We run pallet transport in warehouses on our own machines, and our own fitters repair them. We want a driverless low-lift pallet truck, knee-high, that finds its way by lidar.

1. Carry 1,000 kg with its centre 600 mm from the fork heels.
2. Lift our steel pallets from their 1,000 mm side. They are 1,200 x 1,000 mm and open underneath, with 110 mm of entry height. Their three runners are 35 mm wide, one along each edge and one in the middle.
3. Raise a laden pallet at least 60 mm clear of the floor, with a full lift in 5 s or less.
4. Stay within 1,700 mm long, 750 mm wide and 500 mm high, and turn within a radius of 1.5 m.
5. Weigh no more than 270 kg empty, because some routes cross light mezzanines.
6. Travel at 0.65 m/s or more laden, and start and stop on a 2% gradient. Floor joints leave steps of up to 5 mm between neighbouring wheels.
7. People walk in the same aisles, so ISO 3691-4 applies. The truck must stop for a person in either direction of travel, within 0.6 m from full speed. People must be able to stop it from either side, and moving parts must not trap fingers.
8. Work 3 hours between charges, and charge itself at a station.
9. If it fails, our staff must be able to set the pallet down and push the truck clear with the covers on. A hand tool and a plug-in charger are acceptable.
10. No greasing in routine service. Battery and control gear must be reachable from above.
11. We need 300 trucks a year.

The designer's answer:

**What the load asks**

I measure x from the steering axis toward the fork tips. The payload acts at x = 840 mm. Total mass is 1,240 kg with the truck at its 240 kg budget.

- Laden start on 2% at 0.3 m/s²: 372 N inertia + 243 N slope + about 243 N rolling = 860 N.
- Laden stop at 0.8 m/s²: 1,240 x 0.8 = 990 N.
- Lift: payload, fork frame and friction come to about 11 kN.

**1. Rollers under the fork tips**

Forks without rollers would tip the truck. The payload's moment about the drive axle is 9.81 kN x 0.84 m = 8.2 kN m, and a 270 kg truck cannot balance that. Each fork therefore has two rollers in a rocking tandem. Raised, they stand 1,157 mm from the drive. The four share about 7.9 kN, or 2.0 kN each against a 600 kg rating.

**2. Two driven wheels on one swivel**

- A fixed drive axle loses. Turning would drag the rollers sideways, at about 7.9 kN x 0.35 = 2.8 kN, which is more than the tyres can grip.
- A single steered wheel works, but it needs a steering motor and puts all the drive load on one tyre.
- Two wheels, 124 mm apart, steer the carrier by their speed difference. A crossed roller ring carries them, with stops at 95 degrees each way.

The carrier's axle block rocks 3 degrees on a 20 mm beam. That is 124 x tan 3° = 6.5 mm between the tyres, enough for the 5 mm steps.

**3. The payload makes the grip**

The drive is rigid and the two castors are sprung. The payload adds 9.81 x (1,157 - 840)/1,157 = 2.7 kN to an estimated 1.1 kN empty, so the tyres bear 3.8 kN. At a friction of 0.35 they hold 1,330 N, against the 990 N stop. No ballast is needed, which protects the mass limit. Each castor spring is preloaded to 640 N. Through the arm that gives 640 x 53/135 = 250 N at the castor's swivel axis.

**4. Motors above the wheels**

Two gearmotors of 178 mm end to end need 356 mm, and the frame's webs are 248 mm apart. They lie side by side above the tyres instead, facing opposite ways, each driving its wheel by chain.

- Ratio: 10 x 34/11 = 30.9.
- Speed: 3,000 rpm gives 97 rpm at a 150 mm wheel, or 0.76 m/s.
- Torque: 1.27 N m x 30.9 x 0.9 = 35 N m a wheel, or 940 N of thrust against 860 N. The stop takes 37 N m a wheel, within the 70 N m peak.

**5. One cylinder, four links, two rods**

A central cylinder lifts the fork frame on a parallelogram of upper and lower links, and the frame keeps both forks in step. Bore 40 mm gives 1,257 mm², so 11 kN needs 88 bar. Relief is at 120 bar. The pump's 2.3 l/min makes the 92 mm stroke in 3.0 s.

Each lower link pulls a rod that swings its roller lever down. The lever needs about 540 N m on a 30 mm crank, so the rod pulls 18 kN. Both ends of the stroke call for the same rod length, 802.6 mm, so the forks are level at top and bottom. A differential screw trims it.

**6. Forks that fit the pallet**

Fork tops stand at 98 mm lowered and 190 mm raised. Each fork is a 180 x 60 mm channel of 6 mm S235 with two 15 mm S355 stiffeners. If the rollers gave no help, the root would carry 4.9 kN x 0.615 m = 3.0 kN m on 33 cm³, or 91 MPa. The notch for the link pin is weaker: channel and stiffeners keep 13.7 cm³ there, and 4.9 kN x 0.58 m gives about 210 MPa before the heel lugs beside it take their share.

The raised carriage is drawn 25 mm from the body, the finger gap of ISO 13854. A 9 mm pad under the piston stops the forks' skids 28 mm above the floor: a 1 mm pad would let them down to 20 mm, 5 mm short of that gap, and worn treads take 3 mm.

**7. Seeing people**

Two safety scanners at the front corners look out through an 18 mm slit between skirt rail and shell. They cover the front and both flanks. Fork-tip sensors look the other way but are not safety-rated, so the safety controller holds forks-first travel to 0.3 m/s. Stop buttons stand at both sides of the cover.

**8. Power, cables and hoses**

- A 48 V, 35 Ah lithium pack holds 1,680 Wh. Driving takes about 185 W / 0.7, plus 80 W for electronics, so 80% of the pack lasts about 3.9 h.
- Recessed contacts on the flank take the station's charger.
- Motor cables lie as a loose 1.6-turn coil in a dish, which winds and unwinds with the steering.
- Fork cables cross the lift in loops through slots in the rear wall. One hose feeds the cylinder.

**Bought parts**

Servos, gearboxes, chains, tyres, load rollers, castors, slewing ring, bearings, lined bushes, seals, power unit, battery, drives, sensors, navigation computer and safety controller.

**Making, at 300 a year**

- Frames: laser-cut plate, welded. Pivot holes are reamed after welding so that they line up, and the slewing ring's seat is milled in one set-up.
- Forks and shell: laser-cut and bent. The fork's inside bend radius is 6 mm.
- Pins, hubs and cylinder parts: turned. Running surfaces of pins are hardened and ground.
- Axle block: milled from bar.
- Cover: vacuum-formed ABS, so its sides lean 4 degrees to leave the mould. Its front slopes back 28 degrees.
- Cable dish and chain guards: moulded PA6 with 1 degree of draft.
- Power plate and tray: laser-cut aluminium.

**Assembly and service**

1. Weld, ream and coat both frames, then press in the bushes.
2. Build levers, tandems and rods into the fork frame.
3. Bolt the slewing ring under the deck, then the swivel plate.
4. Set the cylinder in its bay, hook the fork frame through the rear wall, and pin it.
5. Raise the drive module between its cheeks and push the beam through.
6. Fit power unit, scanners, castors and electrics, with the battery last.
7. Lower the shell and screw it down, then the cover.

Four screws and the plugs of its leads free the cover, which opens the battery, drives and switchgear from above. The computer and control board lie under the tray, which lifts off once its cables are unplugged and its four posts unscrewed. Pivots run in lined bushes and the chains are lube-free.

**Check against the brief**

1. 1,000 kg at 600 mm: to be tested. The fork roots need a proof load on the first frame.
2. Pallet: met. Forks enter with 12 mm above them and lie between the runners.
3. Lift: met by calculation, 80 mm clear and 3.0 s.
4. Size: met, 1,520 x 665 x 450 mm over the aerials, start button and lidar. Turning radius: met, 1.29 m raised and 1.36 m lowered.
5. Mass: 240 kg is a budget, to be weighed.
6. Speed: met by calculation, 0.76 m/s. Gradient and steps: to be tested.
7. ISO 3691-4 as a whole: to be assessed. Stopping body-first: 0.76²/1.6 = 0.36 m plus reaction, about 0.47 m, to be tested. Forks-first detection of people: missed, with speed limited instead. A safety-rated detector must watch beyond the fork tips and stop the truck; which one fits, and how it lets the forks into a pallet, has to be worked out. Stop buttons: met. Finger traps: met under the skids on new treads, at 28 mm against 25 mm; missed between carriage and body, where the 25 mm drawn shrinks to 24.6 mm if the ram runs on 1 mm to its gland, before any welding tolerance. On worn treads the skids keep 25 mm, with nothing for tolerance. Both gaps must be drawn wider, by an amount still to be worked out. Missed too at the slots in rear wall and carriage, where links and lugs pass with 1 to 3 mm beside them, at the cylinder's bay, where the goosenecks pass with 7 mm, in the forks' windows, where the deck sinks to 18 mm above the rollers, and beside the load rollers, where the levers' lower edges sink to 20 mm above the floor. Flexible guards must keep fingers out of the slots and the bay; how they fold into the widened gap has to be worked out. The levers and windows need guards too, whose shape has to be worked out.
8. Three hours, and charging at the station: both to be tested.
9. Setting the pallet down: met, with a 4 mm hexagon key through the side that opens the lowering valve. Pushing clear: met while the 24 V supply and the drives' brake outputs work, as a key switch then lifts the brakes; with a flat battery the plug-in charger must feed it. Missed if the battery's electronics or fuse, the 24 V converter or one of those outputs fails, because a brake then stays on. A second 24 V converter, supplied by the battery or straight from the charging socket, must feed the brakes through the key switch, past the drives; its space and wiring have to be worked out.
10. No greasing: met at pivots and chains; the slewing ring, ball bearings and castors must be bought greased for life. Access from above: met, with the tray lifted for the computer and control board.
11. 300 a year: the processes suit it. Not costed.

**Trade-offs I accept**

- A pallet standing 47 mm off the heels moves its load back, and grip falls to about 1,190 N.
- The gearmotors fill their space, so a longer motor will not fit.

**What comes next**

1. Draw the five changes named under 7 and 9, none of which is in the model that follows.
2. On the first truck, try a forks-first stop for a dummy, the widened gaps, the guarded slots, bay, levers and windows, and a push with the main converter dead, then with the battery unplugged and the charger plugged in.
3. Release the model only after that, and after the proof load, the other tests and the ISO 3691-4 assessment still open above: they hold it up as the five changes do.

design.py (build123d, millimetres) builds the pieces and their assembly, and ends with product, the parts list, where each made piece names the folder of its shop programs. Its other words: bodies: what moves as one, the first standing still; joins: how the copies of a body hold; joints: a tree, each at 0 in the pose drawn; stops: copies that meet at the end of a range; loops: pins that close a linkage; couples: gears, screws, belts and cables; rolls: how it runs on the floor; springs: their two ends; cables: drawn only; order: each copy with the way it comes from, and how far; show: about six seconds of the product at work; along: threaded on before the wire is fixed; carries: the load of its use; yearly: how many are made in a year; spec: the ratings, loads, sizes and flows of such a product; drives: what moves each axis; tools: tool points with their payload. Part 1 of 5:

FILE: design.py
"""Low-body lidar pallet truck, 1,000 kg. The origin is on the floor under the swivel; +x runs to the fork tips. The forks are raised."""

import functools
import math

from build123d import *
from build123d.topology import SkipClean


# ---- Body
NOSE, REAR, HALF_W, CLEARANCE = -125, 185, 330, 30  # front, rear, half width, ground clearance
SKIRT, CHIN_ANGLE = 60, 6  # the scanners look out between shell and skirt rail, from 60 degrees inward round to the forks' flanks; only the shell's chin comes lower
RAIL_T, RAIL_W, RAIL_START = 12, 12, 83  # the skirt rails are the body's lower edge, and keep feet from the wheels; their section, and their end beside the chin
NOSE_R, NOSE_ANGLE, CORNER_R, BACK_R = 760, 22, 50, 20  # the bowed front, and the upright corners
NOSE_C = NOSE + NOSE_R
SHELL_T, RETURN_Y = 3, 284  # the shell hooks round the rear wall as far as RETURN_Y
RIM_LOW, RIM_HIGH, RIM_STEP, SEAM = 308, 335, (29, 69), 1  # the seam between shell and cover steps up along the side
CROWN, CROWN_W, WING_ANGLE, CROWN_BLEND = 388, 120, 5.5, 300
COVER_T, COVER_EDGE, COVER_RISE, NOSE_LEAN, SIDE_LEAN = 4, 12, 90, 28, 4
LIDAR_X, LIDAR_D, LIDAR_Z, LIDAR_FOOT, LIDAR_WINDOW, LIDAR_TOP = -6, 100, 378, 24, (66, 40), 72
LIDAR_HOLE, LIDAR_CAP_D, LIDAR_PCD = 103, 84, 56
COLLAR_D, COLLAR_H, COLLAR_LEAN, COLLAR_EDGE, COLLAR_ROOT = 132, 8, 40, 6, 3  # the cover rises round the lidar's foot
STOP_X, STOP_Y, RESET_X, LAMP_X = 13, 292, 42, 64
AERIAL_Y, AERIAL_Z, AERIAL_KNEE, AERIAL_L = 40, 341, 20, 50
START_AT, PANEL_HOLE, BADGE_AT, BADGE = (55, 177), 22.3, (131, 246), (68, 43, 1)  # lit button and rating plate on the near side
SERVICE_ANGLE, SOCKET_HEIGHT, RELEASE_HEIGHT, SERVICE_DEEP = 20.5, 250, 190, 30  # charging socket and brake release, on the far side of the bow
LOWERING_HOLE = 10  # a 4 mm hexagon key reaches the lowering valve's hand screw through it
VENT_SLOT, VENTS = (12, 19, 190, 196), (6, 16)  # angles round the bow and heights; count, pitch
BOW_STRIPS = (12.5, 15.5, 18.5)  # the bow's skin is drawn in strips between these angles, so that the bars between the vents keep its curve
CHARGER_AT, CHARGER_CUT, CHARGER_PITCH, CHARGER_Y, CHARGER_DEEP = (108, 90), (66, 32), 60, 323, 26  # far side, behind the shell
BACK_SCREW_Y, BACK_SCREW_Z, BACK_HOLE = 297, (80, 190, 300), 9
SHELL_GAP = 2.5  # round the frame: the shell bears only on the back of the rear wall and, by two tabs, on the deck
TAB_ANGLE, TAB_W, TAB_INSET, TAB_HOLE = 6, 24, 18, 8
EDGE_BREAK = 0.3  # on cut edges that a hand can meet; large plates are sanded to it at the bench, before welding and coating

# ---- Drive frame
PLATE, LUG_T, FRAME_T = 10, 12, 15
WALL_X, WALL_HALF, WALL_FOOT = REAR - SHELL_T - FRAME_T, 307, 275  # below the shell it is narrower than the forks, out of the scanners' way
WEB_Y, WEB_NOSE, WEB_CHIN, WEB_WINDOW, WEB_NOTCH = 124, -106, (-78, 74), (40, 108, 138, 172), (124, 66)  # the scanners look under the chin
DECK_Z, DECK_T, DECK_HOLE, DECK_NOTCH, DECK_CLAMPS = 269, 20, 94, (112, 146, 62), (170, 9)  # clamps: pitch and size of the holes for the mill
DECK_TOP, REGISTER_PLAY, RING_TAP = DECK_Z + DECK_T, 0.03, 12
SHELF_Z, SHELF_EDGE, CHARGE_CABLE = 120, 322, (99, 165)
SHELF_TOP = SHELF_Z + FRAME_T
RIB_Y, RIB_X, BAY = 45, 129, (44, 50)  # cylinder ribs; half width and sill of the cylinder's bay in the rear wall
LINK_SLOT, LUG_SLOT, CABLE_SLOT = (29, 128), (154, 172, 146, 312), (115, 18, 44, 225)
LIFT_SWITCH_X, LIFT_SWITCH_Z, SWITCH_GAP, SENSOR_HOLE = 148, (136, 217), 2, 12.2  # in the near rib: the gooseneck covers the low one at the bottom, and uncovers the high one at the top
CABLE_BUSH, TRAY_BUSH = (12, 14, 12, 20), (16, 18, 12, 24)  # bore, hole, length, flange

# ---- Fork frame
FORK_Y, FORK_W, FORK_H, FORK_L, FORK_T, FORK_BEND = 200, 180, 60, 1150, 6, 6
STROKE, FORK_LOW = 92, 98
FORK_TOP = FORK_LOW + STROKE
FORK_UNDER, FORK_BOTTOM, FORK_FLAT = FORK_TOP - FORK_T, FORK_TOP - FORK_H, FORK_W / 2 - FORK_T - FORK_BEND
FINGER_GAP = 25  # ISO 13854: the carriage never comes nearer to the body than this
CARRIAGE_X, CARRIAGE_TOP, CARRIAGE_R = REAR + FINGER_GAP, 286, 14
FORK_X = CARRIAGE_X + FRAME_T
HEEL_X, HEEL_T, HEEL_BEND = FORK_X + 15, 4, 8
NECK_DEPTH, NECK_SLOPE = 90, 35  # the goosenecks: depth at the carriage, and rise of the lower edge
FORK_TIP = HEEL_X + FORK_L
TOE_L, TOE_H, TOE_ANGLE, TOE_SET, FLANK_TAPER = 80, 36, 60, 3, 110
TOE_LEG = (TOE_L - TOE_SET) / math.sin(math.radians(TOE_ANGLE)) - FORK_T / math.tan(math.radians(TOE_ANGLE))
TOE_HALF = FORK_W / 2 - TOE_LEG * math.cos(math.radians(TOE_ANGLE))  # the toe's ramps run out flush with the fork's sides
SKID_Z, SKID, STIFFENER_NOSE = FORK_BOTTOM - 10, (-110, -40, 25), (80, 20)  # lowered, the skids clear the floor by 28, or by 25 on worn treads; their ramp and sole, and the stiffener's end, from the lever's pivot
STIFFENER_Y, SEAM_ROOM, SCREW_WELL = FORK_FLAT - FRAME_T, 4, (7, 24)  # its inner face; room for its unbroken 4 mm fillet; the way to the set screw
FORK_WINDOWS, PIN_NOTCH, PIN_ACCESS = ((1085, 70, 60), (1205, 120, 60)), 15, 22  # middle, length, width
PALLET_SWITCH_Z, PALLET_SWITCH_T, PALLET_BEAMS = FORK_TOP + 25, 7, 20  # lowered, the upper beam meets a standing pallet's deck 7 below its top; raised, the lower one meets its middle
CARRIAGE_CABLES = ((-119, 158), (119, 158), (111, PALLET_SWITCH_Z))
PALLET, PALLET_X, PALLET_TUBE, PALLET_SLOTS, PALLET_POSTS = (1200, 1000, 140), 287, (35, 30), (9, 40), (350, 850)

# ---- Lift linkage
PIN_D, BUSH_D, PIN_PLAY, PRESS, LEAD, ROOT = 20, 23, 0.04, 0.04, 0.5, 0.5
PIN_HEAD, PIN_END, CLIP_20 = (26, 3), 3, (19, 1.2, 2.6, 4)  # DIN 471: groove, thickness, width, lug
CLIP_SLOT, CLIP_GAP = 1.3, 0.1  # width of the groove; end float
SHIM = 2  # DIN 988, under a pin's circlip: picked from 0.5 to 4 to take up what plate, weld and coat leave
SPIGOT_D, EYE_R, BOSS_R, HORN_D, HORN_BUSH_D = 16, 16, 17, 18, 20
LINK_L, LINK_T, LINK_Y, LINK_WAIST = 130, 15, 13, 62
LINK_BLOCK = (16, 112, 25)  # from, to, depth: it welds a link's two plates into one bar, which takes an uneven load in torsion
LINK_RISE = 50  # raised, from a link's pin on the chassis up to its pin on the forks
LINK_ANGLE = math.degrees(math.asin(LINK_RISE / LINK_L))
HORN_L, HORN_ANGLE, LEVER_L, CRANK_L, CRANK_ANGLE = 29, 99, 150, 30, 216.5  # the forks stay level within 0.3, and the rod's head 29 above the floor
ROLLER_D, ROLLER_W, ROLLER_HUB, TANDEM, TANDEM_R = 74, 70, 58, 55, 19  # grit passes through 8 mm between each tread and the tandem's pin
LEVER_T, LEVER_TUBE, LEVER_TUBE_AT, TUBE_VENT = 12, (30, 3), (34, -2), 4
LEVER_Y = STIFFENER_Y - SEAM_ROOM - LEVER_T
DOWEL_D, DOWEL_GRIP, TANDEM_DOWEL, TANDEM_STOP = 10, 0.02, 22, (LEVER_L - 40, 24)  # dowels in the lever keep the tandem from standing on end
UPPER_Y, UPPER_RISE, WASHER_T = 143, 131, 2
LUG_SHANK, LUG_HEAD, LUG_THREAD, LUG_RELIEF = LUG_T + WASHER_T + 0.5, (24, 4), (14, 1.5), (11.6, 3)  # the lug pin screws into the upper link
ROD_TUBE, ROD_EYE, ROD_START, ADJUSTER = (28, 6), (110, 15, 25), 160, (24, 12, 47, 20)  # adjuster: across flats, hexagon, each end, thread
ROD_FINE = 1.5  # pitch at the eye; the tube has the coarse thread
BEARING, BEARING_RACE, BEARING_SEAT, BEARING_BORE = (20, 47, 14), (28.6, 29.2), 19.985, 46.98  # 6204: the standing inner ring slides on g6, the turning outer ring is pressed into N7
INNER_SPACER = (20.3, 26)  # bore and outside of the tube between two inner rings


def polar(at, length, angle):
    return (at[0] + length * math.cos(math.radians(angle)), at[1] + length * math.sin(math.radians(angle)))


LINK_PIN = (140, 87)  # x, z of each pivot
FORK_PIN = polar(LINK_PIN, LINK_L, LINK_ANGLE)
HORN_PIN = polar(FORK_PIN, HORN_L, HORN_ANGLE)
LEVER_PIN = (1082, 167)
LEVER_ANGLE = -math.degrees(math.asin((LEVER_PIN[1] - ROLLER_D / 2) / LEVER_L))
CRANK_PIN = polar(LEVER_PIN, CRANK_L, CRANK_ANGLE)
TANDEM_PIN = polar(LEVER_PIN, LEVER_L, LEVER_ANGLE)
UPPER_PIN = (17, LINK_PIN[1] + UPPER_RISE)
LUG_PIN = polar(UPPER_PIN, LINK_L, LINK_ANGLE)
ROD_L = math.dist(HORN_PIN, CRANK_PIN)
ROD_ANGLE = math.degrees(math.atan2(CRANK_PIN[1] - HORN_PIN[1], CRANK_PIN[0] - HORN_PIN[0]))
LUG_Y, UPPER_LUG_Y = LINK_Y + LINK_T + 1, UPPER_Y + LUG_T + WASHER_T
TANDEM_Y = ROLLER_W / 2 + 1 + CLIP_GAP

# ---- Cylinder, along its axis from the foot pin
FOOT_PIN, CLOSED, BORE, BARREL_D, RAM_D, GOOSENECK_Y = (147, 48), 206, 40, 50, 30, 27
HEAD_PIN = (FOOT_PIN[0], FOOT_PIN[1] + CLOSED + STROKE)
BASE_D, BASE_SHOULDER, BASE_TOP, BARREL_L, PISTON_L, GLAND_L, GLAND_RIM = 46, 28, 32, 152, 20, 26, 6
BARREL_BEVEL = 4  # x 45 degrees, round its foot: the groove for the base's seam
BASE_FLAT = (18, 8)  # it clears the bay's sill: from the axis, and up to
GLAND_THREAD, GLAND_ORING, CUP, WIPER = (45, 1.5, 10), (36, 2, 2), (30, 8, 5, 7), (36, 3)  # cup: its groove's root, width and land (ISO 5597), its own height
MOUTH = (43.4, 16, 21)  # the thread's core clears the cup's lip by 1.1 a side; a cone of 19 degrees, from and to, leads it into the bore
VENT_DEPTH, BREATHER, AIR_WAY = 13.2, (5, 3.5), (2, 16.7)  # the breather sits above the cone; the gland's air way: size, radius
PORT_Z, PORT_ANGLE, PORT_D, PORT_DEPTH, FEED_R, FEED_D = 19, 237, 10, 9.5, 10, 5
PAD_D, PAD_TOP = 12, BASE_TOP + 9  # the piston lands on this pad, clear of the feed hole
RAM_L, RAM_CHAMFER = CLOSED + EYE_R - PAD_TOP, 4

# ---- Drive carrier: rigid, so that the payload presses the tyres down
WHEEL_D, WHEEL_W, WHEEL_Y, RIM_D, HUB_BOSS, HUB_LIP, SPROCKET_PCD = 150, 40, 42, 120, (80, 6), (41, 6), 64
AXLE_Z, AXLE_D, AXLE_GROOVE, RIM_SEAT, RIM_SHOULDER = WHEEL_D / 2, 25, (22, 9), RIM_D + 0.08, (123, 2)
HUB_OUT, SPROCKET_T, SPROCKET_PILOT, PILOT_PLAY, TOOTH_RISE, TOOTH_CHAMFER = WHEEL_Y + WHEEL_W + HUB_BOSS[1], 5, (52, 1.5), 0.1, 1.8, (1.2, 30)
PILOT_RELIEF = 0.2  # the sprocket's recess is so much deeper than the hub's pilot is high
SPROCKET_RECESS = (SPROCKET_PILOT[0], SPROCKET_PILOT[1] + PILOT_RELIEF)
CHAIN_Y, BEARING_OUT = HUB_OUT + SPROCKET_T / 2, HUB_OUT + SPROCKET_PILOT[1]
CHAIN_PITCH, CHAIN_ROLLER, CHAIN_INSIDE, CHAIN_PLATE, CHAIN_LINKS, TEETH, GEAR_RATIO = 9.525, 6.35, 5.72, (8.26, 1.4), 48, (11, 34), 10  # 06B-1
CHAIN_PIN, CHAIN_CLIP, CHAIN_FLOAT = (3.28, 13.5), 3.3, 0.55  # ISO 606: its pins, and the most that the connecting link adds, on the guard's side; its side float
PITCH_R = [CHAIN_PITCH / 2 / math.sin(math.pi / n) for n in TEETH]
MOTOR_X, CHAIN_CENTRES, TENSION = 31.5, 116.2, (-1, 5)  # tension: how far a motor stay slides down and up
MOTOR_Z = AXLE_Z + math.sqrt(CHAIN_CENTRES**2 - MOTOR_X**2)
GEARBOX_Y, GEARBOX_L, MOTOR_L, FLANGE, MOTOR_PCD, GEARBOX_PCD, GEARBOX_PILOT, SHAFT_D, SHAFT_L = 76, 64, 114, 60, 70, 52, 40, 14, 26
MOTOR_TAIL, MOTOR_SOCKETS = (50, 20), ((67, 12), (80, 10))  # cap; power and encoder sockets: behind the flange, width
GUARD_WALL, GUARD_GAP, GUARD_EDGE, GUARD_POST, GUARD_WELL, DRAFT = 1.8, 1.8, 5, (-15, -28), 9, 1  # edge: its inside radius; post: from the pinion
BLOCK, BLOCK_Z, STAY_W, STAY_T, STAY_BOLTS, STAY_HOLE, STAY_RISE = (126, 75, 100), 50, 77, 8, (28, (68, 134)), 40, 33
STAY_WASHER = (8.4, 16, 1.6)  # ISO 7089: it bridges the slot under each stay screw
MOTOR_PLATE_T, APRON = 6, (37, 25)  # apron: run and drop
BEAM_Z, BEAM_BUSH, BEAM_SPACER = 115, (PIN_D, BUSH_D, 30, 21.5, 1.5), (PIN_D + 0.5, 30, 10.3)  # bush: bore, outside, flange, length, wall
PENDULUM, CHEEK_X, CHEEK_FOOT, CHEEK_WAIST = 3, 75, 60, 148  # the block rocks until a lower stay screw's head meets the cheek
SWIVEL_Z, SWIVEL, SWIVEL_FINGER = 226, (97, 41), (117, 10, 3)  # half length and half width; the stop finger's reach, half width and corners
HUB_FLANGE, HUB_PILOT, HUB_NECK, HUB_BORE = (76, 16), (44, 5), (40, 18), 30
ENCODER_DOWEL, ENCODER_DOWEL_AT, ENCODER_DOWEL_SEAT = (3, 10), (24, 0), 6  # it clocks the encoder's ring to the hub
ENCODER_SLOT = (5, 5)  # length and depth of the ring's radial slot for the dowel: the neck alone centres the ring
RING, RING_PCD, RING_GAP = (55, 120, 15), (65, 105), (84.6, 85.4)
SWIVEL_TOP = SWIVEL_Z + FRAME_T
RING_Z, ENCODER_Z = SWIVEL_TOP + HUB_FLANGE[1], DECK_TOP + 2
STEER, STOP_D, STOP_Z = 95, 12, 231
STEER_STOP = (polar(polar((0, 0), SWIVEL_FINGER[0] - SWIVEL_FINGER[2], STEER), SWIVEL_FINGER[1] - SWIVEL_FINGER[2], STEER + 90)[0] - SWIVEL_FINGER[2] - STOP_D / 2, STOP_Z)
DISH_R, DISH_T, DISH_RIM, DISH_BOLTS, DISH_SLOT = 116, 3, (2, 20), (154, 50), ((12, -57), (-16, -51), 9)  # the motor cables coil in it
DISH_GATE = (0, 78)  # on the dish's underside, clear of the swivel plate
COIL_R, COIL_START, COIL_END, MOTOR_CABLES = (52, 104), 240, 15, (7, 5)  # 1.6 turns, 770 long: it winds up and unwinds by 100 degrees each way
GRIPS = {  # from a pin's head to its circlip
    "link": 2 * (LUG_Y + LUG_T) + SHIM, "lever": 2 * (LEVER_Y + LEVER_T) + SHIM, "upper": UPPER_Y + LUG_T - WEB_Y,
    "foot": 2 * (RIB_Y + PLATE) + SHIM, "head": 2 * (GOOSENECK_Y + PLATE) + SHIM, "beam": 2 * (CHEEK_X + FRAME_T) + SHIM,
}

# ---- Sprung castors: they steady the body, and take no payload
CASTOR_AT, CASTOR_PLATE, CASTOR_HOLES, CASTOR_D, CASTOR_W, CASTOR_H, CASTOR_TRAIL = (55, 200), (70, 76, 5), (50, 60), 65, 30, 87, 22
ARM_T, ARM_NOSE, ARM_Y, ARM_WAIST, ARM_HOLE, ARM_BUSH = 20, 12, (141, 185), -55, 20, (12, 14, 20, 12, 1)
ARM_PIVOT, ARM_TOP, ARM_TAIL, ARM_PIN_L = (-80, CASTOR_H + ARM_T / 2), CASTOR_H + ARM_T, CASTOR_AT[0] + CASTOR_PLATE[0] / 2, 60
SPRING_AT, SEAT_W, POST_D, POST_END, DROP_WASHER = (-27, 159), 32, 16, 84, (9, 28, 3)
SPRING = {"wire": 4.5, "outer": 28, "active_coils": 4, "free_length": 48, "fitted_length": 40}  # 640 N, 250 N at the castor
SEAT_Z = ARM_TOP + SPRING["fitted_length"]

# ---- Supply and controls
BATTERY, BATTERY_Y, HANDLE, BATTERY_SOCKETS = (186, 146, 168), 249, (124, 20, 46, 12), (62, 84, 113)  # handle: length, width, height, bar; x of the bus, charging and power sockets
WAKE_SOCKET = (4, 222)  # x from the pack's front, and y: the wired charger's input
STRAP_Y, STRAP_W, STRAP_FOOT, STRAP_TAB, STRAP_BEND = 280, 30, 25, 30, 3
BATTERY_X, BATTERY_TOP = WALL_X - BATTERY[0], SHELF_TOP + BATTERY[2]
STRAP_SCREWS = (BATTERY_X - 18, BATTERY_TOP + 21)  # x of the foot's screw, z of the tab's
PUMP_AT, PUMP_BOLTS, PUMP_PORT_Z, PUMP_AXIS, PUMP_TIES = (84, -235), 56, SHELF_TOP + 20, 44, 70
FILLER, RELIEF, PUMP_STUDS = (50, 0), (0, 20), [(x, 17) for x in (-106, -122)]  # on the power unit
FILLER_HOLE, RELIEF_HOLE = 44, 20  # over them, in the power plate
SCANNER_AT, SCANNER_W, SCANNER_BASE, SCANNER_H, SCANNER_BOLTS, SCANNER_LEAD = (-3, 280), 80, 48, 86, 58, 57
SHELF_CABLE = (SCANNER_AT[0] - SCANNER_LEAD, SCANNER_AT[1] - SCANNER_LEAD)
WEB_UNIT_AT, WEB_UNIT_BOLTS = (-62, 220), 110  # the converter on the near web, the safety controller on the far one
POWER_POSTS, POWER_POST_L, POWER_T, POWER_PLATE = [(x, y) for x in (20, 150) for y in (183, 305)], 110, 5, (-45, 163, -316, -175)
POWER_Z = SHELF_TOP + POWER_POST_L
CONTACTORS_AT, CONTACTOR_BOLTS, JUNCTION_AT, JUNCTION_BOLTS = [(38, -224, 90), (38, -262, -90), (-24, -262, 0)], 48, (116, -281), 85  # contactors: x, y, turn
FUSE_AT, FUSE_BOLTS = (87, -190), 70
PUMP_NOTCH, START_NOTCH = (-12, -228), (14, -290)  # in the power plate: for the pump's wires, and for the start button to pass
TRAY_POSTS, TRAY_RISE, TRAY_T, TRAY = [(x, y) for x in (-55, 100) for y in (-105, 105)], 40, 5, (-70, 116, 128)
TRAY_Z = DECK_TOP + TRAY_RISE
TRAY_TOP, TRAY_WINDOW, TRAY_CABLE = TRAY_Z + TRAY_T, (2, 40, 19, 43), (-54, 14)  # window: for the motor cables, from the middle between the drives
DRIVE_AT, DRIVE_BOLTS, RELAY_AT, RELAY_BOLTS, SOUNDER_AT, SOUNDER_BOLTS = (22, 93), (100, 44), (80, 0), 84, (-76, 0), 40
COMPUTER_AT, COMPUTER_BOLTS = (25, 96), (116, 36)
READER_R, READER_ANGLES, READER_BOLTS = 54, (0, 135), 24  # two readers on the one ring, a channel each
BOARD_AT, BOARD, BOARD_BOLTS, BOARD_RISE = (24, -88), (110, 68, 1.6), (102, 60), 8
BOARD_PLUGS = {  # the way that each socket faces, and its place along that edge
    "supply": (270, -38), "drive": (270, -21), "relay": (270, 0), "lamp": (270, 21), "pump": (270, 36),
    "low": (0, 19), "high": (0, 8), "near tip": (0, -3), "far tip": (90, 36), "pallet": (90, 24), "encoder": (90, 6),
    "computer": (180, 18), "sounder": (180, 6), "valve": (180, -4),
}
LATCHED_PLUGS, PLUG_PEG = {"valve": 2, "pump": 3}, (3, 4.6)  # Micro-Fit sockets on the safe rail, which no other lead fits: their poles; their peg's hole, and its distance from the edge
COVER_POST_L, LIDAR_POST_L, LIDAR_POST_PCD = CROWN - COVER_T - TRAY_TOP, 40, 114
LIDAR_PLATE_D, LIDAR_PLATE_T = 130, 4  # its screws lie outside the lidar's foot

# ---- Threads and screws
PITCH = {3: 0.5, 4: 0.7, 5: 0.8, 6: 1, 8: 1.25, 10: 1.5, 12: 1.75, 20: 2.5}
CLEAR = {3: 3.4, 4: 4.5, 5: 5.5, 6: 6.6, 8: 9, 10: 11}
CORE = {3: 2.5, 4: 3.3, 5: 4.2, 6: 5, 8: 6.8, 10: 8.5, 12: 10.2, 20: 17.5}
CAP_HEAD = {3: (5.5, 2.5), 4: (7, 3), 5: (8.5, 4), 6: (10, 5), 8: (13, 6), 10: (16, 8), 12: (18, 10)}  # head, key
SINK_4, SINK_5, SINK_8 = 9, 11.2, 18  # ISO 10642
POINT = 0.5 / math.tan(math.radians(59))  # height of a drill's point, in diameters
UP, DOWN = (Align.CENTER, Align.CENTER, Align.MIN), (Align.CENTER, Align.CENTER, Align.MAX)
SIDES = (-1, 1)  # near, far


def ring_of(diameter, count, start=0, at=(0, 0)):
    return [polar(at, diameter / 2, start + 360 * k / count) for k in range(count)]


def grid_of(at, along, across):
    return sorted({(at[0] + i * along / 2, at[1] + j * across / 2) for i in SIDES for j in SIDES})


def facing(at, way):
    """A place whose z points along way."""
    return Location(Plane(at, x_dir=(0, 1, 0) if abs(Vector(way).normalized().X) > 0.999 else Vector(1, 0, 0) - Vector(way).normalized() * Vector(way).normalized().X, z_dir=way))


def on_bow(angle, z, inset=0):
    """A point of the bowed front, and the way out from it."""
    return Vector(*polar((NOSE_C, 0), NOSE_R - inset, 180 - angle), z), Vector(*polar((0, 0), 1, 180 - angle), 0)


def on_wing(x, y):
    lean = math.radians(WING_ANGLE)
    return Vector(x, y, CROWN - (abs(y) - CROWN_W) * math.tan(lean)), Vector(0, math.copysign(math.sin(lean), y), math.cos(lean))


def on_slope(y, z):
    inset, lean = (z - RIM_LOW - SEAM) * math.tan(math.radians(NOSE_LEAN)), math.radians(NOSE_LEAN)
    at, out = on_bow(math.degrees(math.asin(y / (NOSE_R - inset))), z, inset)
    return at, out * math.cos(lean) + Vector(0, 0, math.sin(lean))


def on_board(name, inset):
    """The middle of a socket, inset from the board's edge."""
    angle, along = BOARD_PLUGS[name]
    return polar((0, along), BOARD[0] / 2 - inset, angle) if angle % 180 == 0 else polar((along, 0), BOARD[1] / 2 - inset, angle)


# Hole patterns, shared by the pieces that meet there
CASTOR_BOLTS = grid_of(CASTOR_AT, *CASTOR_HOLES)
SCANNER_HOLES = [(s * SCANNER_BOLTS / 2, -s * SCANNER_BOLTS / 2) for s in SIDES]
SCANNER_SCREWS = [(SCANNER_AT[0] + x, SCANNER_AT[1] + y) for x, y in SCANNER_HOLES]
CHARGER_SCREWS = grid_of((CHARGER_AT[0], CHARGER_Y - CHARGER_DEEP / 2), CHARGER_PITCH, 0)
WEB_M4, DISH_SCREWS = grid_of(WEB_UNIT_AT, 0, WEB_UNIT_BOLTS), grid_of((0, 0), *DISH_BOLTS)
PUMP_SCREWS = grid_of((PUMP_AT[0], -PUMP_AT[1]), 0, PUMP_BOLTS)
COIL_STEP = sum(MOTOR_CABLES) / 2 + 0.5  # the encoder cable lies on the power cable
DECK_CABLES = [polar(polar((0, 0), COIL_R[1], a), COIL_STEP / 2, a + 90) for a in (COIL_END + 180, COIL_END)]
TAB_SCREWS = [tuple(on_bow(s * TAB_ANGLE, 0, TAB_INSET)[0])[:2] for s in SIDES]
RING_OUTER_BOLTS, RING_INNER_BOLTS = ring_of(RING_PCD[1], 8), ring_of(RING_PCD[0], 8)
DECK_M4 = grid_of(COMPUTER_AT, *COMPUTER_BOLTS) + grid_of(SOUNDER_AT, 0, SOUNDER_BOLTS)
DECK_M3 = grid_of(BOARD_AT, *BOARD_BOLTS) + [p for a in READER_ANGLES for p in ring_of(READER_BOLTS, 2, a + 90, polar((0, 0), READER_R, a))]
POWER_M4 = [p for x, y, turn in CONTACTORS_AT for p in ring_of(CONTACTOR_BOLTS, 2, turn + 90, (x, y))] + grid_of(FUSE_AT, FUSE_BOLTS, 0) + grid_of(JUNCTION_AT, JUNCTION_BOLTS, 0)
POWER_BOLTS = [(x, -y) for x, y in POWER_POSTS]
TRAY_M4 = [p for s in SIDES for p in grid_of((DRIVE_AT[0], s * DRIVE_AT[1]), *DRIVE_BOLTS)] + grid_of(RELAY_AT, 0, RELAY_BOLTS)
LIDAR_POSTS, LIDAR_BOLTS = ring_of(LIDAR_POST_PCD, 3, 0, (LIDAR_X, 0)), ring_of(LIDAR_PCD, 3, 60, (LIDAR_X, 0))
WALL_M6 = [(s * BACK_SCREW_Y, z) for s in SIDES for z in BACK_SCREW_Z] + [(STRAP_Y, STRAP_SCREWS[1])]
LIFT_SWITCHES = [(LIFT_SWITCH_X, z) for z in LIFT_SWITCH_Z]
PALLET_SWITCH_PITCH = 30
PALLET_SWITCH_BOLTS = grid_of((0, PALLET_SWITCH_Z), PALLET_SWITCH_PITCH, 0)
STAY_SCREWS = [(s * STAY_BOLTS[0], z) for s in SIDES for z in STAY_BOLTS[1]]
STOP_SEATS, RESET_SEAT, LAMP_SEAT = [on_wing(STOP_X, s * STOP_Y) for s in SIDES], on_wing(RESET_X, -STOP_Y), on_wing(LAMP_X, -STOP_Y)
SERVICE_SEATS = [on_bow(SERVICE_ANGLE, z) for z in (SOCKET_HEIGHT, RELEASE_HEIGHT)]
SIDE_HOLES = ((START_AT, PANEL_HOLE), ((PUMP_AT[0], SHELF_TOP + PUMP_AXIS), LOWERING_HOLE))  # in the near side
AERIAL_SEATS = [on_slope(s * AERIAL_Y, AERIAL_Z) for s in SIDES]
COVER_HOLES = [*[(*seat, 16.2) for seat in STOP_SEATS], (*RESET_SEAT, 12.2), (*LAMP_SEAT, 12.2), *[(*seat, 6.5) for seat in AERIAL_SEATS], *[(Vector(x, y, CROWN), Vector(0, 0, 1), 6) for x, y in TRAY_POSTS]]
HORN = polar((LINK_L, 0), HORN_L, HORN_ANGLE - LINK_ANGLE)  # on the link
CRANK = polar((0, 0), CRANK_L, CRANK_ANGLE - LEVER_ANGLE)  # on the lever
DECK_TAP, AXLE_TAP, STAY_TAP, POST_TAP, ROD_TAP = 10, 8, 17, 20, 36  # depths of blind threads


# ---- Sketches and features that many pieces share
def wrapped(*circles):
    """The outline drawn taut round (x, y, radius) in anticlockwise order; radius 0 is a corner."""
    runs = []
    for (x0, y0, r0), (x1, y1, r1) in zip(circles, circles[1:] + circles[:1]):
        out = math.degrees(math.atan2(y1 - y0, x1 - x0) - math.acos((r0 - r1) / math.hypot(x1 - x0, y1 - y0)))
        runs.append((polar((x0, y0), r0, out), polar((x1, y1), r1, out), out))
    edges = []
    for (x, y, r), before, after in zip(circles, runs[-1:] + runs[:-1], runs):
        if r:
            edges.append(Edge.make_three_point_arc(before[1], polar((x, y), r, before[2] + (after[2] - before[2]) % 360 / 2), after[0]))
        edges.append(Edge.make_line(after[0], after[1]))
    return Face(Wire(edges))


def outline(*corners):
    """A polygon through (x, y) or (x, y, corner radius), facing +z."""
    area = sum(a[0] * b[1] - a[1] * b[0] for a, b in zip(corners, corners[1:] + corners[:1]))
    face = Face(Wire.make_polygon([c[:2] for c in corners[:: 1 if area > 0 else -1]]))
    for x, y, *r in corners:
        if r and r[0]:
            face = face.fillet_2d(r[0], [face.vertices().sort_by_distance((x, y, 0))[0]])
    return face


def window(x0, x1, y0, y1, r=0):
    return outline((x0, y0, r), (x1, y0, r), (x1, y1, r), (x0, y1, r))


def turned(*profile, mode=Mode.ADD):
    """Revolves (radius, z) about z."""
    revolve(Plane.XZ * outline(*profile), Axis.Z, mode=mode)


def both_ends(half):
    """Half a profile and its mirror image."""
    return [*half, *[(x, -y, *r) for x, y, *r in half[::-1]]]


def sleeve(bore, outer, length, lead=0):
    """The section of a ring that stands on z = 0, with a lead-in outside."""
    if not lead:
        return (bore / 2, 0), (outer / 2, 0), (outer / 2, length), (bore / 2, length)
    return (bore / 2, 0), (outer / 2 - lead, 0), (outer / 2, lead), (outer / 2, length - lead), (outer / 2 - lead, length), (bore / 2, length)


def drill(points, d, top=0, depth=None):
    with Locations(*[(x, y, top) for x, y in points]):
        Hole(d / 2, depth)


def ream(points, d, top):
    """Through holes with a lead-in from both faces."""
    with Locations(*[facing((x, y, z), (0, 0, s)) for x, y in points for z, s in ((top, 1), (0, -1))]):
        CounterSinkHole(d / 2, d / 2 + LEAD, counter_sink_angle=90)


def blind(at, out, d, core, thread, depth):
    """A blind tapped hole at a face that looks along out."""
    section = outline((0, 1), (d / 2, 1), (d / 2, -thread), (core / 2, -thread), (core / 2, -depth), (0, -depth - POINT * core))
    revolve(facing(at, out) * (Plane.XZ * section), Axis(at, out), mode=Mode.SUBTRACT)


def tap(at, out, d, thread):
    blind(at, out, d, CORE[d], thread, thread + 3 * PITCH[d])


def block(x0, x1, y0, y1, z0, z1, r=0, mode=Mode.ADD):
    extrude(Pos(0, 0, z0) * window(x0, x1, y0, y1, r), z1 - z0, mode=mode)


def rod(at, way, d, length, mode=Mode.ADD):
    with Locations(facing(at, way)):
        Cylinder(d / 2, length, align=UP, mode=mode)


def hexagon(flats, z0, z1, mode=Mode.ADD):
    extrude(outline(*ring_of(flats / math.cos(math.pi / 6), 6)).moved(Pos(0, 0, z0)), z1 - z0, mode=mode)


def round_relief(neck, width, z):
    """A thread's relief whose root is one radius."""
    with Locations((0, 0, z)):
        Torus((neck + width) / 2, width / 2, mode=Mode.SUBTRACT)


def break_edges(edges, *seams):
    """Edges that lie in the plane of a welded seam stay square."""
    chamfer([e for e in edges if not any(seam.contains(e.center(), 0.01) for seam in seams)], EDGE_BREAK)


def break_flat(plate, *seams):
    """Breaks the cut edges on both faces of a flat plate."""
    levels = plate.edges().group_by(Axis.Z)
    break_edges(levels[0] + levels[-1], *seams)


def cut_edges(sheet, thickness):
    """The square edges of a bent sheet, but for those that run through its thickness."""
    normals = {}
    for face in sheet.faces():
        for edge in face.edges():
            normals.setdefault(edge, []).append(face.normal_at(edge @ 0.5))
    return [edge for edge, ways in normals.items() if ways[0].dot(ways[-1]) < 0.5 and abs(edge.length - thickness) > 0.05]


def plan(side, nose):
    """The body seen from above, drawn in by side at the sides and rear, and by nose at the front."""
    apex, half = NOSE_C - (NOSE_R - nose) / math.cos(math.radians(NOSE_ANGLE)), HALF_W - side
    corner = apex + half * math.tan(math.radians(NOSE_ANGLE))
    return outline((apex, 0, NOSE_R - nose), (corner, -half, CORNER_R - side), (REAR - side, -half, BACK_R - side), (REAR - side, half, BACK_R - side), (corner, half, CORNER_R - side))


def rim(lift, bottom):
    """The side view of all that lies under the seam."""
    return Plane.XZ * outline((NOSE - 10, bottom), (REAR + 10, bottom), (REAR + 10, RIM_HIGH + lift), (RIM_STEP[1], RIM_HIGH + lift), (RIM_STEP[0], RIM_LOW + lift), (NOSE - 10, RIM_LOW + lift))


# ---- Skin
def shell_vents():
    """In the bow: angles and heights."""
    a0, a1, z0, z1 = VENT_SLOT
    return [(*sorted((s * a0, s * a1)), z0 + k * VENTS[1], z1 + k * VENTS[1]) for s in SIDES for k in range(VENTS[0])]


def make_shell():
    with BuildPart() as shell:
        extrude(Pos(0, 0, CLEARANCE) * (plan(0, 0) - plan(SHELL_T, SHELL_T)), RIM_HIGH - CLEARANCE, dir=(0, 0, 1))
        block(WALL_X, REAR + 1, -RETURN_Y, RETURN_Y, 0, CROWN, mode=Mode.SUBTRACT)
        extrude(rim(0, 0), 2 * HALF_W, both=True, mode=Mode.INTERSECT)
        for a0, a1, z0, z1 in shell_vents():
            section = Plane((NOSE_C, 0, 0), x_dir=on_bow(a1, 0)[1], z_dir=on_bow(a1, 0)[1].cross(Vector(0, 0, 1))) * window(NOSE_R - 5, NOSE_R + 5, z0, z1)
            revolve(section, Axis((NOSE_C, 0, 0), (0, 0, 1)), a1 - a0, mode=Mode.SUBTRACT)
        for s in SIDES:
            edge = [tuple(on_bow(s * CHIN_ANGLE, 0, inset)[0])[:2] for inset in (-10, 10)]
            extrude(outline(*edge, (REAR + 10, edge[1][1]), (REAR + 10, s * (HALF_W + 10)), (NOSE, s * (HALF_W + 10))), SKIRT, dir=(0, 0, 1), mode=Mode.SUBTRACT)
        for y, z in WALL_M6[:-1]:
            rod((REAR - 5, y, z), (1, 0, 0), BACK_HOLE, 10, Mode.SUBTRACT)
        for (x, z), d in SIDE_HOLES:
            rod((x, 5 - HALF_W, z), (0, -1, 0), d, 10, Mode.SUBTRACT)
        for at, out in SERVICE_SEATS:
            rod(at - out * 5, out, PANEL_HOLE, 10, Mode.SUBTRACT)
        (x, z), (length, height) = CHARGER_AT, CHARGER_CUT
        block(x - length / 2, x + length / 2, HALF_W - 5, HALF_W + 5, z - height / 2, z + height / 2, mode=Mode.SUBTRACT)
        break_edges(cut_edges(shell, SHELL_T))
    strips = [shell.part]
    for angle in [s * a for s in SIDES for a in BOW_STRIPS]:
        radial = Plane((NOSE_C, 0, 0), z_dir=on_bow(angle + 90, 0)[1])
        strips = [half for strip in strips for half in split(strip, radial, Keep.BOTH).solids()]
    with SkipClean():
        return strips[0].fuse(*strips[1:])


def make_shell_tab():
    """Welded inside the bow; its hole is the origin."""
    with BuildPart() as tab:
        with BuildSketch():
            add(window(-2 * TAB_INSET, TAB_W / 2, -TAB_W / 2, TAB_W / 2, 5))
            with Locations((NOSE_R - TAB_INSET, 0)):
                Circle(NOSE_R - SHELL_T, mode=Mode.INTERSECT)
        extrude(amount=SHELL_T)
        drill([(0, 0)], TAB_HOLE)
    return tab.part


@functools.cache
def hood(wall, skirt=0):
    """The cover's body, wall inside its outer skin; skirt carries it on below the rim."""
    side, nose = (math.radians(a) for a in (SIDE_LEAN, NOSE_LEAN))
    roof, eave = CROWN - wall, CROWN - wall - (HALF_W + 10 - CROWN_W) * math.tan(math.radians(WING_ANGLE))
    with BuildPart() as body:
        loft([Pos(0, 0, RIM_LOW + SEAM + h) * plan(wall / math.cos(side) + h * math.tan(side), wall / math.cos(nose) + h * math.tan(nose)) for h in (-skirt, COVER_RISE)], ruled=True)
        extrude(Plane.YZ * outline((-HALF_W - 10, 0), (HALF_W + 10, 0), (HALF_W + 10, eave), (CROWN_W, roof, CROWN_BLEND - wall), (-CROWN_W, roof, CROWN_BLEND - wall), (-HALF_W - 10, eave)), 2 * REAR, both=True, mode=Mode.INTERSECT)
        fillet([e for e in body.edges() if e.bounding_box().min.Z > eave - 5 and not (e.geom_type == GeomType.LINE and e.length > REAR and abs(e.center().Y) < 2 * CROWN_W and abs(e.tangent_at().X) > 0.99)], COVER_EDGE - wall)
        lean = math.radians(COLLAR_LEAN)
        foot = COLLAR_D / 2 - wall * math.tan(math.pi / 4 - lean / 2)
        collar = outline((0, roof), (foot, roof), (foot - COLLAR_H * math.tan(lean), roof + COLLAR_H, COLLAR_EDGE - wall), (0, roof + COLLAR_H))
        revolve(Pos(LIDAR_X, 0) * (Plane.XZ * collar), Axis((LIDAR_X, 0, 0), (0, 0, 1)))
        fillet([e for e in body.edges().filter_by(GeomType.CIRCLE) if abs(e.radius - foot) < 0.01], COLLAR_ROOT + wall)
    return body.part


def make_cover():
    with BuildPart() as cover:
        add(hood(0))
        add(hood(COVER_T), mode=Mode.SUBTRACT)
        extrude(rim(SEAM, 0) & Plane.XZ * window(RIM_STEP[0], REAR + 10, 0, CROWN), 2 * HALF_W, both=True, mode=Mode.SUBTRACT)
        drill([(LIDAR_X, 0)], LIDAR_HOLE, CROWN + COLLAR_H, 2 * COVER_T)
        for at, out, d in COVER_HOLES:
            rod(at + out * 2, -out, d, COVER_T + 4, Mode.SUBTRACT)
    return cover.part


def make_rating_plate():
    with BuildPart() as plate:
        with BuildSketch():
            RectangleRounded(*BADGE[:2], 3)
        extrude(amount=BADGE[2])
    return plate.part


# ---- Drive frame
def make_rear_wall():
    with BuildPart() as wall:
        with BuildSketch():
            add(window(-WALL_HALF, WALL_HALF, SKIRT, RIM_HIGH))
            add(window(-WALL_FOOT, WALL_FOOT, CLEARANCE, RIM_HIGH))
            add(window(-BAY[0], BAY[0], BAY[1], CROWN, 5), mode=Mode.SUBTRACT)
            for s in SIDES:
                add(window(s * FORK_Y - LINK_SLOT[0], s * FORK_Y + LINK_SLOT[0], 0, LINK_SLOT[1], 3), mode=Mode.SUBTRACT)
                add(window(s * LUG_SLOT[0], s * LUG_SLOT[1], *LUG_SLOT[2:], 3), mode=Mode.SUBTRACT)
                add(window(s * CABLE_SLOT[0] - CABLE_SLOT[1] / 2, s * CABLE_SLOT[0] + CABLE_SLOT[1] / 2, *CABLE_SLOT[2:], 6), mode=Mode.SUBTRACT)
        extrude(amount=FRAME_T)
        break_flat(wall)
        drill(WALL_M6, 6)
    return wall.part


WEB_THREADS = (([STEER_STOP], STOP_D), ([ARM_PIVOT], 10), (WEB_M4, 4))


def make_web():
    with BuildPart() as web:
        with BuildSketch():
            add(outline((WEB_NOSE, WEB_CHIN[1], 5), (*WEB_CHIN, 8), (WEB_CHIN[0], CLEARANCE), (WEB_NOTCH[0], CLEARANCE, 5), (*WEB_NOTCH, 8), (WALL_X, WEB_NOTCH[1]), (WALL_X, DECK_TOP), (WEB_NOSE, DECK_TOP, 5)))
            add(window(*WEB_WINDOW, 12), mode=Mode.SUBTRACT)
        extrude(amount=FRAME_T)
        break_flat(web)
        ream([UPPER_PIN], PIN_D, FRAME_T)
        for points, d in WEB_THREADS:
            drill(points, d)
    return web.part


DECK_THREADS = ((TRAY_POSTS + TAB_SCREWS, 5), (DECK_M4, 4), (DECK_M3, 3))
REGISTER_D, REGISTER_DEEP = RING[1] + REGISTER_PLAY, RING_Z + RING[2] - DECK_Z


def make_deck():
    """The slewing ring's register, its face and its threads are cut in one set-up after the frame is welded."""
    with BuildPart() as deck:
        with BuildSketch():
            add(plan(SHELL_T + SHELL_GAP, SHELL_T + SHELL_GAP))
            add(window(NOSE, WALL_X, -WEB_Y, WEB_Y), mode=Mode.INTERSECT)
            add(window(FOOT_PIN[0] - BARREL_D / 2 - 2, 2 * REAR, -BAY[0], BAY[0], 8), mode=Mode.SUBTRACT)
            Circle(DECK_HOLE / 2, mode=Mode.SUBTRACT)
            for s in SIDES:
                add(window(*DECK_NOTCH[:2], s * DECK_NOTCH[2], s * 2 * WEB_Y, 10), mode=Mode.SUBTRACT)  # for the sensor cables
        extrude(amount=DECK_T)
        turned((0, 0), (REGISTER_D / 2 + LEAD, 0), (REGISTER_D / 2, LEAD), (REGISTER_D / 2, REGISTER_DEEP), (0, REGISTER_DEEP), mode=Mode.SUBTRACT)
        for x, y in RING_OUTER_BOLTS:
            tap((x, y, REGISTER_DEEP), (0, 0, -1), 5, RING_TAP)
        drill(grid_of((0, 0), 0, DECK_CLAMPS[0]), DECK_CLAMPS[1])
        drill(DECK_CABLES, TRAY_BUSH[1])
        for points, d in DECK_THREADS:
            for x, y in points:
                tap((x, y, DECK_T), (0, 0, 1), d, DECK_TAP)
    return deck.part


SHELF_THREADS = ((POWER_POSTS + [(STRAP_SCREWS[0], STRAP_Y)], 6), (SCANNER_SCREWS + CHARGER_SCREWS, 5))


def make_shelf():
    """One piece for both sides, turned over on the near one."""
    with BuildPart() as shelf:
        with BuildSketch():
            add(plan(SHELL_T + SHELL_GAP, SHELL_T + SHELL_GAP))
            add(window(NOSE, WALL_X, WEB_Y + FRAME_T, SHELF_EDGE), mode=Mode.INTERSECT)
            add(wrapped((*SPRING_AT, SEAT_W / 2), (SPRING_AT[0], WEB_Y, SEAT_W / 2)), mode=Mode.SUBTRACT)  # the castor's spring passes here
        extrude(amount=FRAME_T)
        for points, d in SHELF_THREADS:
            drill(points, d)
        drill([SHELF_CABLE, CHARGE_CABLE], CABLE_BUSH[1])
        with Locations(*[(x, y, FRAME_T) for x, y in PUMP_SCREWS]):
            CounterSinkHole(CLEAR[8] / 2, SINK_8 / 2, counter_sink_angle=90)
    return shelf.part


def make_skirt_rail():
    """Welded to the web's chin and the rear wall's foot. One piece for both sides, turned over on the near one."""
    with BuildPart() as rail:
        with BuildSketch():
            add(plan(0, 0))
            add(plan(RAIL_W, RAIL_W) - window(NOSE, WEB_CHIN[0], WEB_Y, WEB_Y + FRAME_T), mode=Mode.SUBTRACT)
            add(outline((NOSE, RAIL_START), (0, RAIL_START), (0, WALL_FOOT), (REAR, WALL_FOOT), (REAR, HALF_W), (NOSE, HALF_W)), mode=Mode.INTERSECT)
        extrude(amount=RAIL_T)
        break_flat(rail)
    return rail.part


def make_cylinder_rib():
    with BuildPart() as rib:
        extrude(outline((RIB_X, CLEARANCE, 12), (WALL_X, CLEARANCE), (WALL_X, DECK_Z), (RIB_X, DECK_Z)), PLATE)
        ream([FOOT_PIN], PIN_D, PLATE)
        drill(LIFT_SWITCHES, SENSOR_HOLE)
    return rib.part


def make_link_lug():
    with BuildPart() as lug:
        extrude(wrapped((*LINK_PIN, BOSS_R), (WALL_X, LINK_PIN[1] - BOSS_R, 0), (WALL_X, SHELF_Z, 0), (LINK_PIN[0] - 26, SHELF_Z, 0)), LUG_T)
        ream([LINK_PIN], PIN_D, LUG_T)
    return lug.part


# ---- Sprung castors
def make_castor_arm():
    """One piece for both sides, turned over on the near one."""
    (inner, waist), nose, outer = ARM_Y, ARM_PIVOT[0] - ARM_NOSE, CASTOR_AT[1] + CASTOR_PLATE[1] / 2
    with BuildPart() as arm:
        extrude(outline((nose, inner), (ARM_TAIL, inner, 8), (ARM_TAIL, outer, 8), (ARM_TAIL - CASTOR_PLATE[0], outer, 20), (ARM_WAIST, waist, 20), (nose, waist)), ARM_T)
        rod((ARM_PIVOT[0], inner, ARM_T / 2), (0, 1, 0), ARM_BUSH[1], waist - inner, Mode.SUBTRACT)
        drill([SPRING_AT], ARM_HOLE)
        drill(CASTOR_BOLTS, 8)
    return arm.part


def make_castor_lug():
    x, r = ARM_PIVOT[0], ARM_NOSE
    with BuildPart() as lug:
        extrude(wrapped((*ARM_PIVOT, r), (x + 2 * r, SHELF_Z, 0), (x - r, SHELF_Z, 0)), PLATE)
        ream([ARM_PIVOT], ARM_BUSH[0], PLATE)
    return lug.part


def make_spring_seat():
    """Welded to the web; its hole is the origin."""
    root, half = WEB_Y + FRAME_T - SPRING_AT[1], SEAT_W / 2
    with BuildPart() as seat:
        extrude(wrapped((-half, root, 0), (half, root, 0), (0, 0, half - 1)), PLATE)
        drill([(0, 0)], CLEAR[8])
    return seat.part


POST_L = SEAT_Z - POST_END

def make_guide_post():
    """It guides the spring, and its washer ends the arm's drop."""
    with BuildPart() as post:
        turned(*sleeve(0, POST_D, POST_L, LEAD))
        tap((0, 0, 0), (0, 0, -1), 8, POST_TAP)
        tap((0, 0, POST_L), (0, 0, 1), 8, POST_TAP)
    return post.part


def make_spring():
    return make_ring(SPRING["outer"] - 2 * SPRING["wire"], SPRING["outer"], SPRING["fitted_length"])


# ---- Fork frame
def make_carriage():
    half = FORK_Y + FORK_W / 2
    with BuildPart() as carriage:
        with BuildSketch():
            add(outline((-half, FORK_BOTTOM), (half, FORK_BOTTOM), (half, CARRIAGE_TOP, CARRIAGE_R), (-half, CARRIAGE_TOP, CARRIAGE_R)))
            for s in SIDES:
                add(window(s * FORK_Y - LUG_Y, s * FORK_Y + LUG_Y, 0, FORK_TOP - 1, 3), mode=Mode.SUBTRACT)  # the lower links pass here
        extrude(amount=FRAME_T)
        break_flat(carriage)
        drill(CARRIAGE_CABLES, CABLE_BUSH[1])
        drill(PALLET_SWITCH_BOLTS, 4)
    return carriage.part


def fork_deck():
    """The fork's top between its bends, with the toe and the service windows."""
    taper = FORK_TIP - (FORK_FLAT - TOE_HALF) * math.tan(math.radians(TOE_ANGLE))
    top = outline((FORK_X, -FORK_FLAT), (taper, -FORK_FLAT, 20), (FORK_TIP, -TOE_HALF, FORK_T + FORK_BEND), (FORK_TIP, TOE_HALF, FORK_T + FORK_BEND), (taper, FORK_FLAT, 20), (FORK_X, FORK_FLAT))
    return top - [window(x - length / 2, x + length / 2, -width / 2, width / 2, 12) for x, length, width in FORK_WINDOWS]


def pin_notch():
    return wrapped((*FORK_PIN, PIN_NOTCH), (FORK_PIN[0], FORK_BOTTOM - 10, PIN_NOTCH))


def fork_flank(top):
    """The fork's side up to top: it tapers to the toe, and is notched for the link pin."""
    side = outline((FORK_X, FORK_BOTTOM), (FORK_TIP - TOE_L - FLANK_TAPER, FORK_BOTTOM), (FORK_TIP - TOE_L, FORK_UNDER - TOE_H), (FORK_TIP - TOE_L, top), (FORK_X, top))
    return side - pin_notch()


FORK_ROOT = Plane.YZ.offset(FORK_X)  # forks and stiffeners are welded to the carriage here


def make_fork():
    half, inner = FORK_W / 2, FORK_W / 2 - FORK_T
    outside = outline((-half, FORK_BOTTOM), (half, FORK_BOTTOM), (half, FORK_TOP, FORK_T + FORK_BEND), (-half, FORK_TOP, FORK_T + FORK_BEND))
    with BuildPart() as deck:
        extrude(Pos(0, 0, FORK_UNDER) * fork_deck(), FORK_T, dir=(0, 0, 1))
        break_flat(deck, FORK_ROOT)
    with BuildPart() as fork:
        extrude(Plane.YZ * (outside - window(-inner, inner, 0, FORK_UNDER, FORK_BEND) - window(1 - FORK_FLAT, FORK_FLAT - 1, 0, 2 * FORK_TOP)), FORK_TIP, dir=(1, 0, 0))
        extrude(Plane.XZ * fork_flank(FORK_TOP + 1), FORK_W, both=True, mode=Mode.INTERSECT)
        break_edges(cut_edges(fork, FORK_T), FORK_ROOT)
        add(deck.part)
        with Locations(*[facing((LEVER_PIN[0], s * half, LEVER_PIN[1]), (0, s, 0)) for s in SIDES]):
            CounterSinkHole(PIN_ACCESS / 2, PIN_ACCESS / 2 + LEAD, counter_sink_angle=90)
    return fork.part


SCREW_WELL_AT = (LEVER_PIN[0], SKID_Z, FRAME_T / 2)


def make_fork_stiffener():
    """It bears the lever's shaft, and its whole seam takes that load; its skid guards the rod's head."""
    ramp, start, stop, end = (LEVER_PIN[0] + x for x in (*SKID, STIFFENER_NOSE[0]))
    with BuildPart() as stiffener:
        with BuildSketch():
            add(outline((FORK_X, FORK_BOTTOM), (ramp, FORK_BOTTOM), (start, SKID_Z), (stop, SKID_Z, 30), (end, FORK_UNDER - STIFFENER_NOSE[1]), (end, FORK_UNDER), (FORK_X, FORK_UNDER)))
            add(pin_notch(), mode=Mode.SUBTRACT)
        extrude(amount=FRAME_T)
        break_flat(stiffener, FORK_ROOT, Plane.ZX.offset(FORK_UNDER))
        ream([LEVER_PIN], PIN_D, FRAME_T)
        blind(SCREW_WELL_AT, (0, -1, 0), SCREW_WELL[0], SCREW_WELL[0], 1, SCREW_WELL[1])
        rod(SCREW_WELL_AT, (0, 1, 0), 6, LEVER_PIN[1] - SKID_Z, Mode.SUBTRACT)  # set screw
    return stiffener.part


def make_toe():
    """The guard under the fork's tip; its front face is x = 0."""
    corner = (0, TOE_HALF)
    end = polar(corner, TOE_LEG, 90 + TOE_ANGLE)
    half = [(*corner, FORK_T + FORK_BEND), (*end, 0), (*polar(end, FORK_T, 180 + TOE_ANGLE), 0), (-FORK_T, TOE_HALF - FORK_T * math.tan(math.radians(TOE_ANGLE / 2)), FORK_BEND)]
    with BuildPart() as toe:
        extrude(outline(*both_ends(half)), TOE_H)
        rod((1, 0, TOE_H / 2), (-1, 0, 0), SENSOR_HOLE, 2 * FORK_T, Mode.SUBTRACT)
    return toe.part


def make_heel():
    top, inner = CARRIAGE_TOP + HEEL_T, HEEL_X - HEEL_T
    with BuildPart() as heel:
        extrude(outline((inner, FORK_TOP), (HEEL_X, FORK_TOP), (HEEL_X, top, HEEL_BEND + HEEL_T), (CARRIAGE_X, top), (CARRIAGE_X, CARRIAGE_TOP), (inner, CARRIAGE_TOP, HEEL_BEND)), 2 * FORK_FLAT)
    return heel.part


def make_heel_gusset():
    with BuildPart() as gusset:
        extrude(outline((FORK_X, FORK_TOP), (HEEL_X - HEEL_T, FORK_TOP), (HEEL_X - HEEL_T, CARRIAGE_TOP, HEEL_BEND + 1), (FORK_X, CARRIAGE_TOP)), FORK_T)
    return gusset.part


def make_heel_lug():
    """Its ramped underside is the skid for the link's pin."""
    with BuildPart() as lug:
        extrude(wrapped((FORK_X, FORK_BOTTOM + 5, 0), (*FORK_PIN, BOSS_R), (FORK_PIN[0] + 55, FORK_UNDER - 10, 0), (FORK_PIN[0] + 55, FORK_UNDER, 0), (FORK_X, FORK_UNDER, 0)), LUG_T)
        ream([FORK_PIN], PIN_D, LUG_T)
    return lug.part


def make_gooseneck():
    (x, z), low = HEAD_PIN, CARRIAGE_TOP - NECK_DEPTH
    with BuildPart() as neck:
        extrude(outline((CARRIAGE_X, low), (CARRIAGE_X, CARRIAGE_TOP), (x + EYE_R, CARRIAGE_TOP, 8), (x + EYE_R, z), (x - EYE_R, z), (x - EYE_R, low + NECK_SLOPE, 20)), PLATE)
        rod((x, z, 0), (0, 0, 1), 2 * EYE_R, PLATE)
        ream([HEAD_PIN], PIN_D, PLATE)
    return neck.part


def make_upper_lug():
    with BuildPart() as lug:
        extrude(wrapped((*LUG_PIN, BOSS_R), (CARRIAGE_X, LUG_PIN[1] - BOSS_R, 0), (CARRIAGE_X, LUG_PIN[1] + BOSS_R, 0)), LUG_T)
        ream([LUG_PIN], BUSH_D, LUG_T)
    return lug.part


# ---- Linkage
def make_lower_link():
    with BuildPart() as link:
        with BuildSketch():
            add(wrapped((0, 0, BOSS_R), (LINK_L, 0, EYE_R), (LINK_WAIST, BOSS_R, 0)))
            add(wrapped((LINK_WAIST, BOSS_R, 0), (LINK_WAIST, 0, 0), (LINK_L, 0, EYE_R), (*HORN, EYE_R - 1)))
        extrude(amount=LINK_T)
        ream([(0, 0), (LINK_L, 0)], BUSH_D, LINK_T)
        ream([HORN], HORN_D, LINK_T)
    return link.part


def make_link_block():
    start, end, deep = LINK_BLOCK
    with BuildPart() as bar:
        block(start, end, -LINK_Y, LINK_Y, 0, deep)
    return bar.part


def make_upper_link():
    with BuildPart() as link:
        extrude(wrapped((0, 0, BOSS_R), (LINK_L, 0, BOSS_R)), LUG_T)
        ream([(0, 0)], BUSH_D, LUG_T)
        drill([(LINK_L, 0)], LUG_THREAD[0])
    return link.part


def make_lever_arm():
    with BuildPart() as arm:
        extrude(wrapped((0, 0, EYE_R), (*CRANK, EYE_R), (LEVER_L, 0, BOSS_R), (*TANDEM_STOP, DOWEL_D)), LEVER_T)
        ream([(0, 0)], BUSH_D, LEVER_T)
        ream([CRANK, (LEVER_L, 0)], PIN_D, LEVER_T)
        ream([TANDEM_STOP], DOWEL_D - DOWEL_GRIP, LEVER_T)
    return arm.part


def make_tandem_plate():
    with BuildPart() as plate:
        extrude(wrapped((-TANDEM, 0, EYE_R), (0, 0, TANDEM_R), (TANDEM, 0, EYE_R), (0, 0, TANDEM_R)), PLATE)
        ream([(0, 0)], BUSH_D, PLATE)
        ream([(-TANDEM, 0), (TANDEM, 0)], SPIGOT_D, PLATE)
    return plate.part


def make_rod_eye():
    length, half, thick = ROD_EYE
    with BuildPart() as eye:
        extrude(wrapped((0, 0, EYE_R), (length, -half, 0), (length, half, 0)), thick)
        ream([(0, 0)], HORN_BUSH_D, thick)
        blind((length, 0, thick / 2), (1, 0, 0), ADJUSTER[3], ADJUSTER[3] - ROD_FINE, ROD_TAP, ROD_TAP + 3 * ROD_FINE)
    return eye.part


ROD_COPE = ROD_L - ROD_START  # the head's axis, from the tube's front end


def make_rod_tube():
    d, wall = ROD_TUBE
    with BuildPart() as tube:
        rod((0, 0, 0), (1, 0, 0), d, ROD_COPE)
        rod((0, 0, 0), (1, 0, 0), d - 2 * wall, ROD_COPE, Mode.SUBTRACT)
        rod((0, 0, 0), (1, 0, 0), ADJUSTER[3], ROD_TAP, Mode.SUBTRACT)
        drill([(ROD_COPE, 0)], 2 * EYE_R)  # coped to the head
    return tube.part


def make_ring(bore, outer, length, lead=0):
    with BuildPart() as ring:
        turned(*sleeve(bore, outer, length, lead))
    return ring.part


HEAD_L = 2 * LEVER_Y - 2


def make_rod_head():
    with BuildPart() as head:
        turned(*sleeve(BUSH_D, 2 * EYE_R, HEAD_L, LEAD))
    return head.part
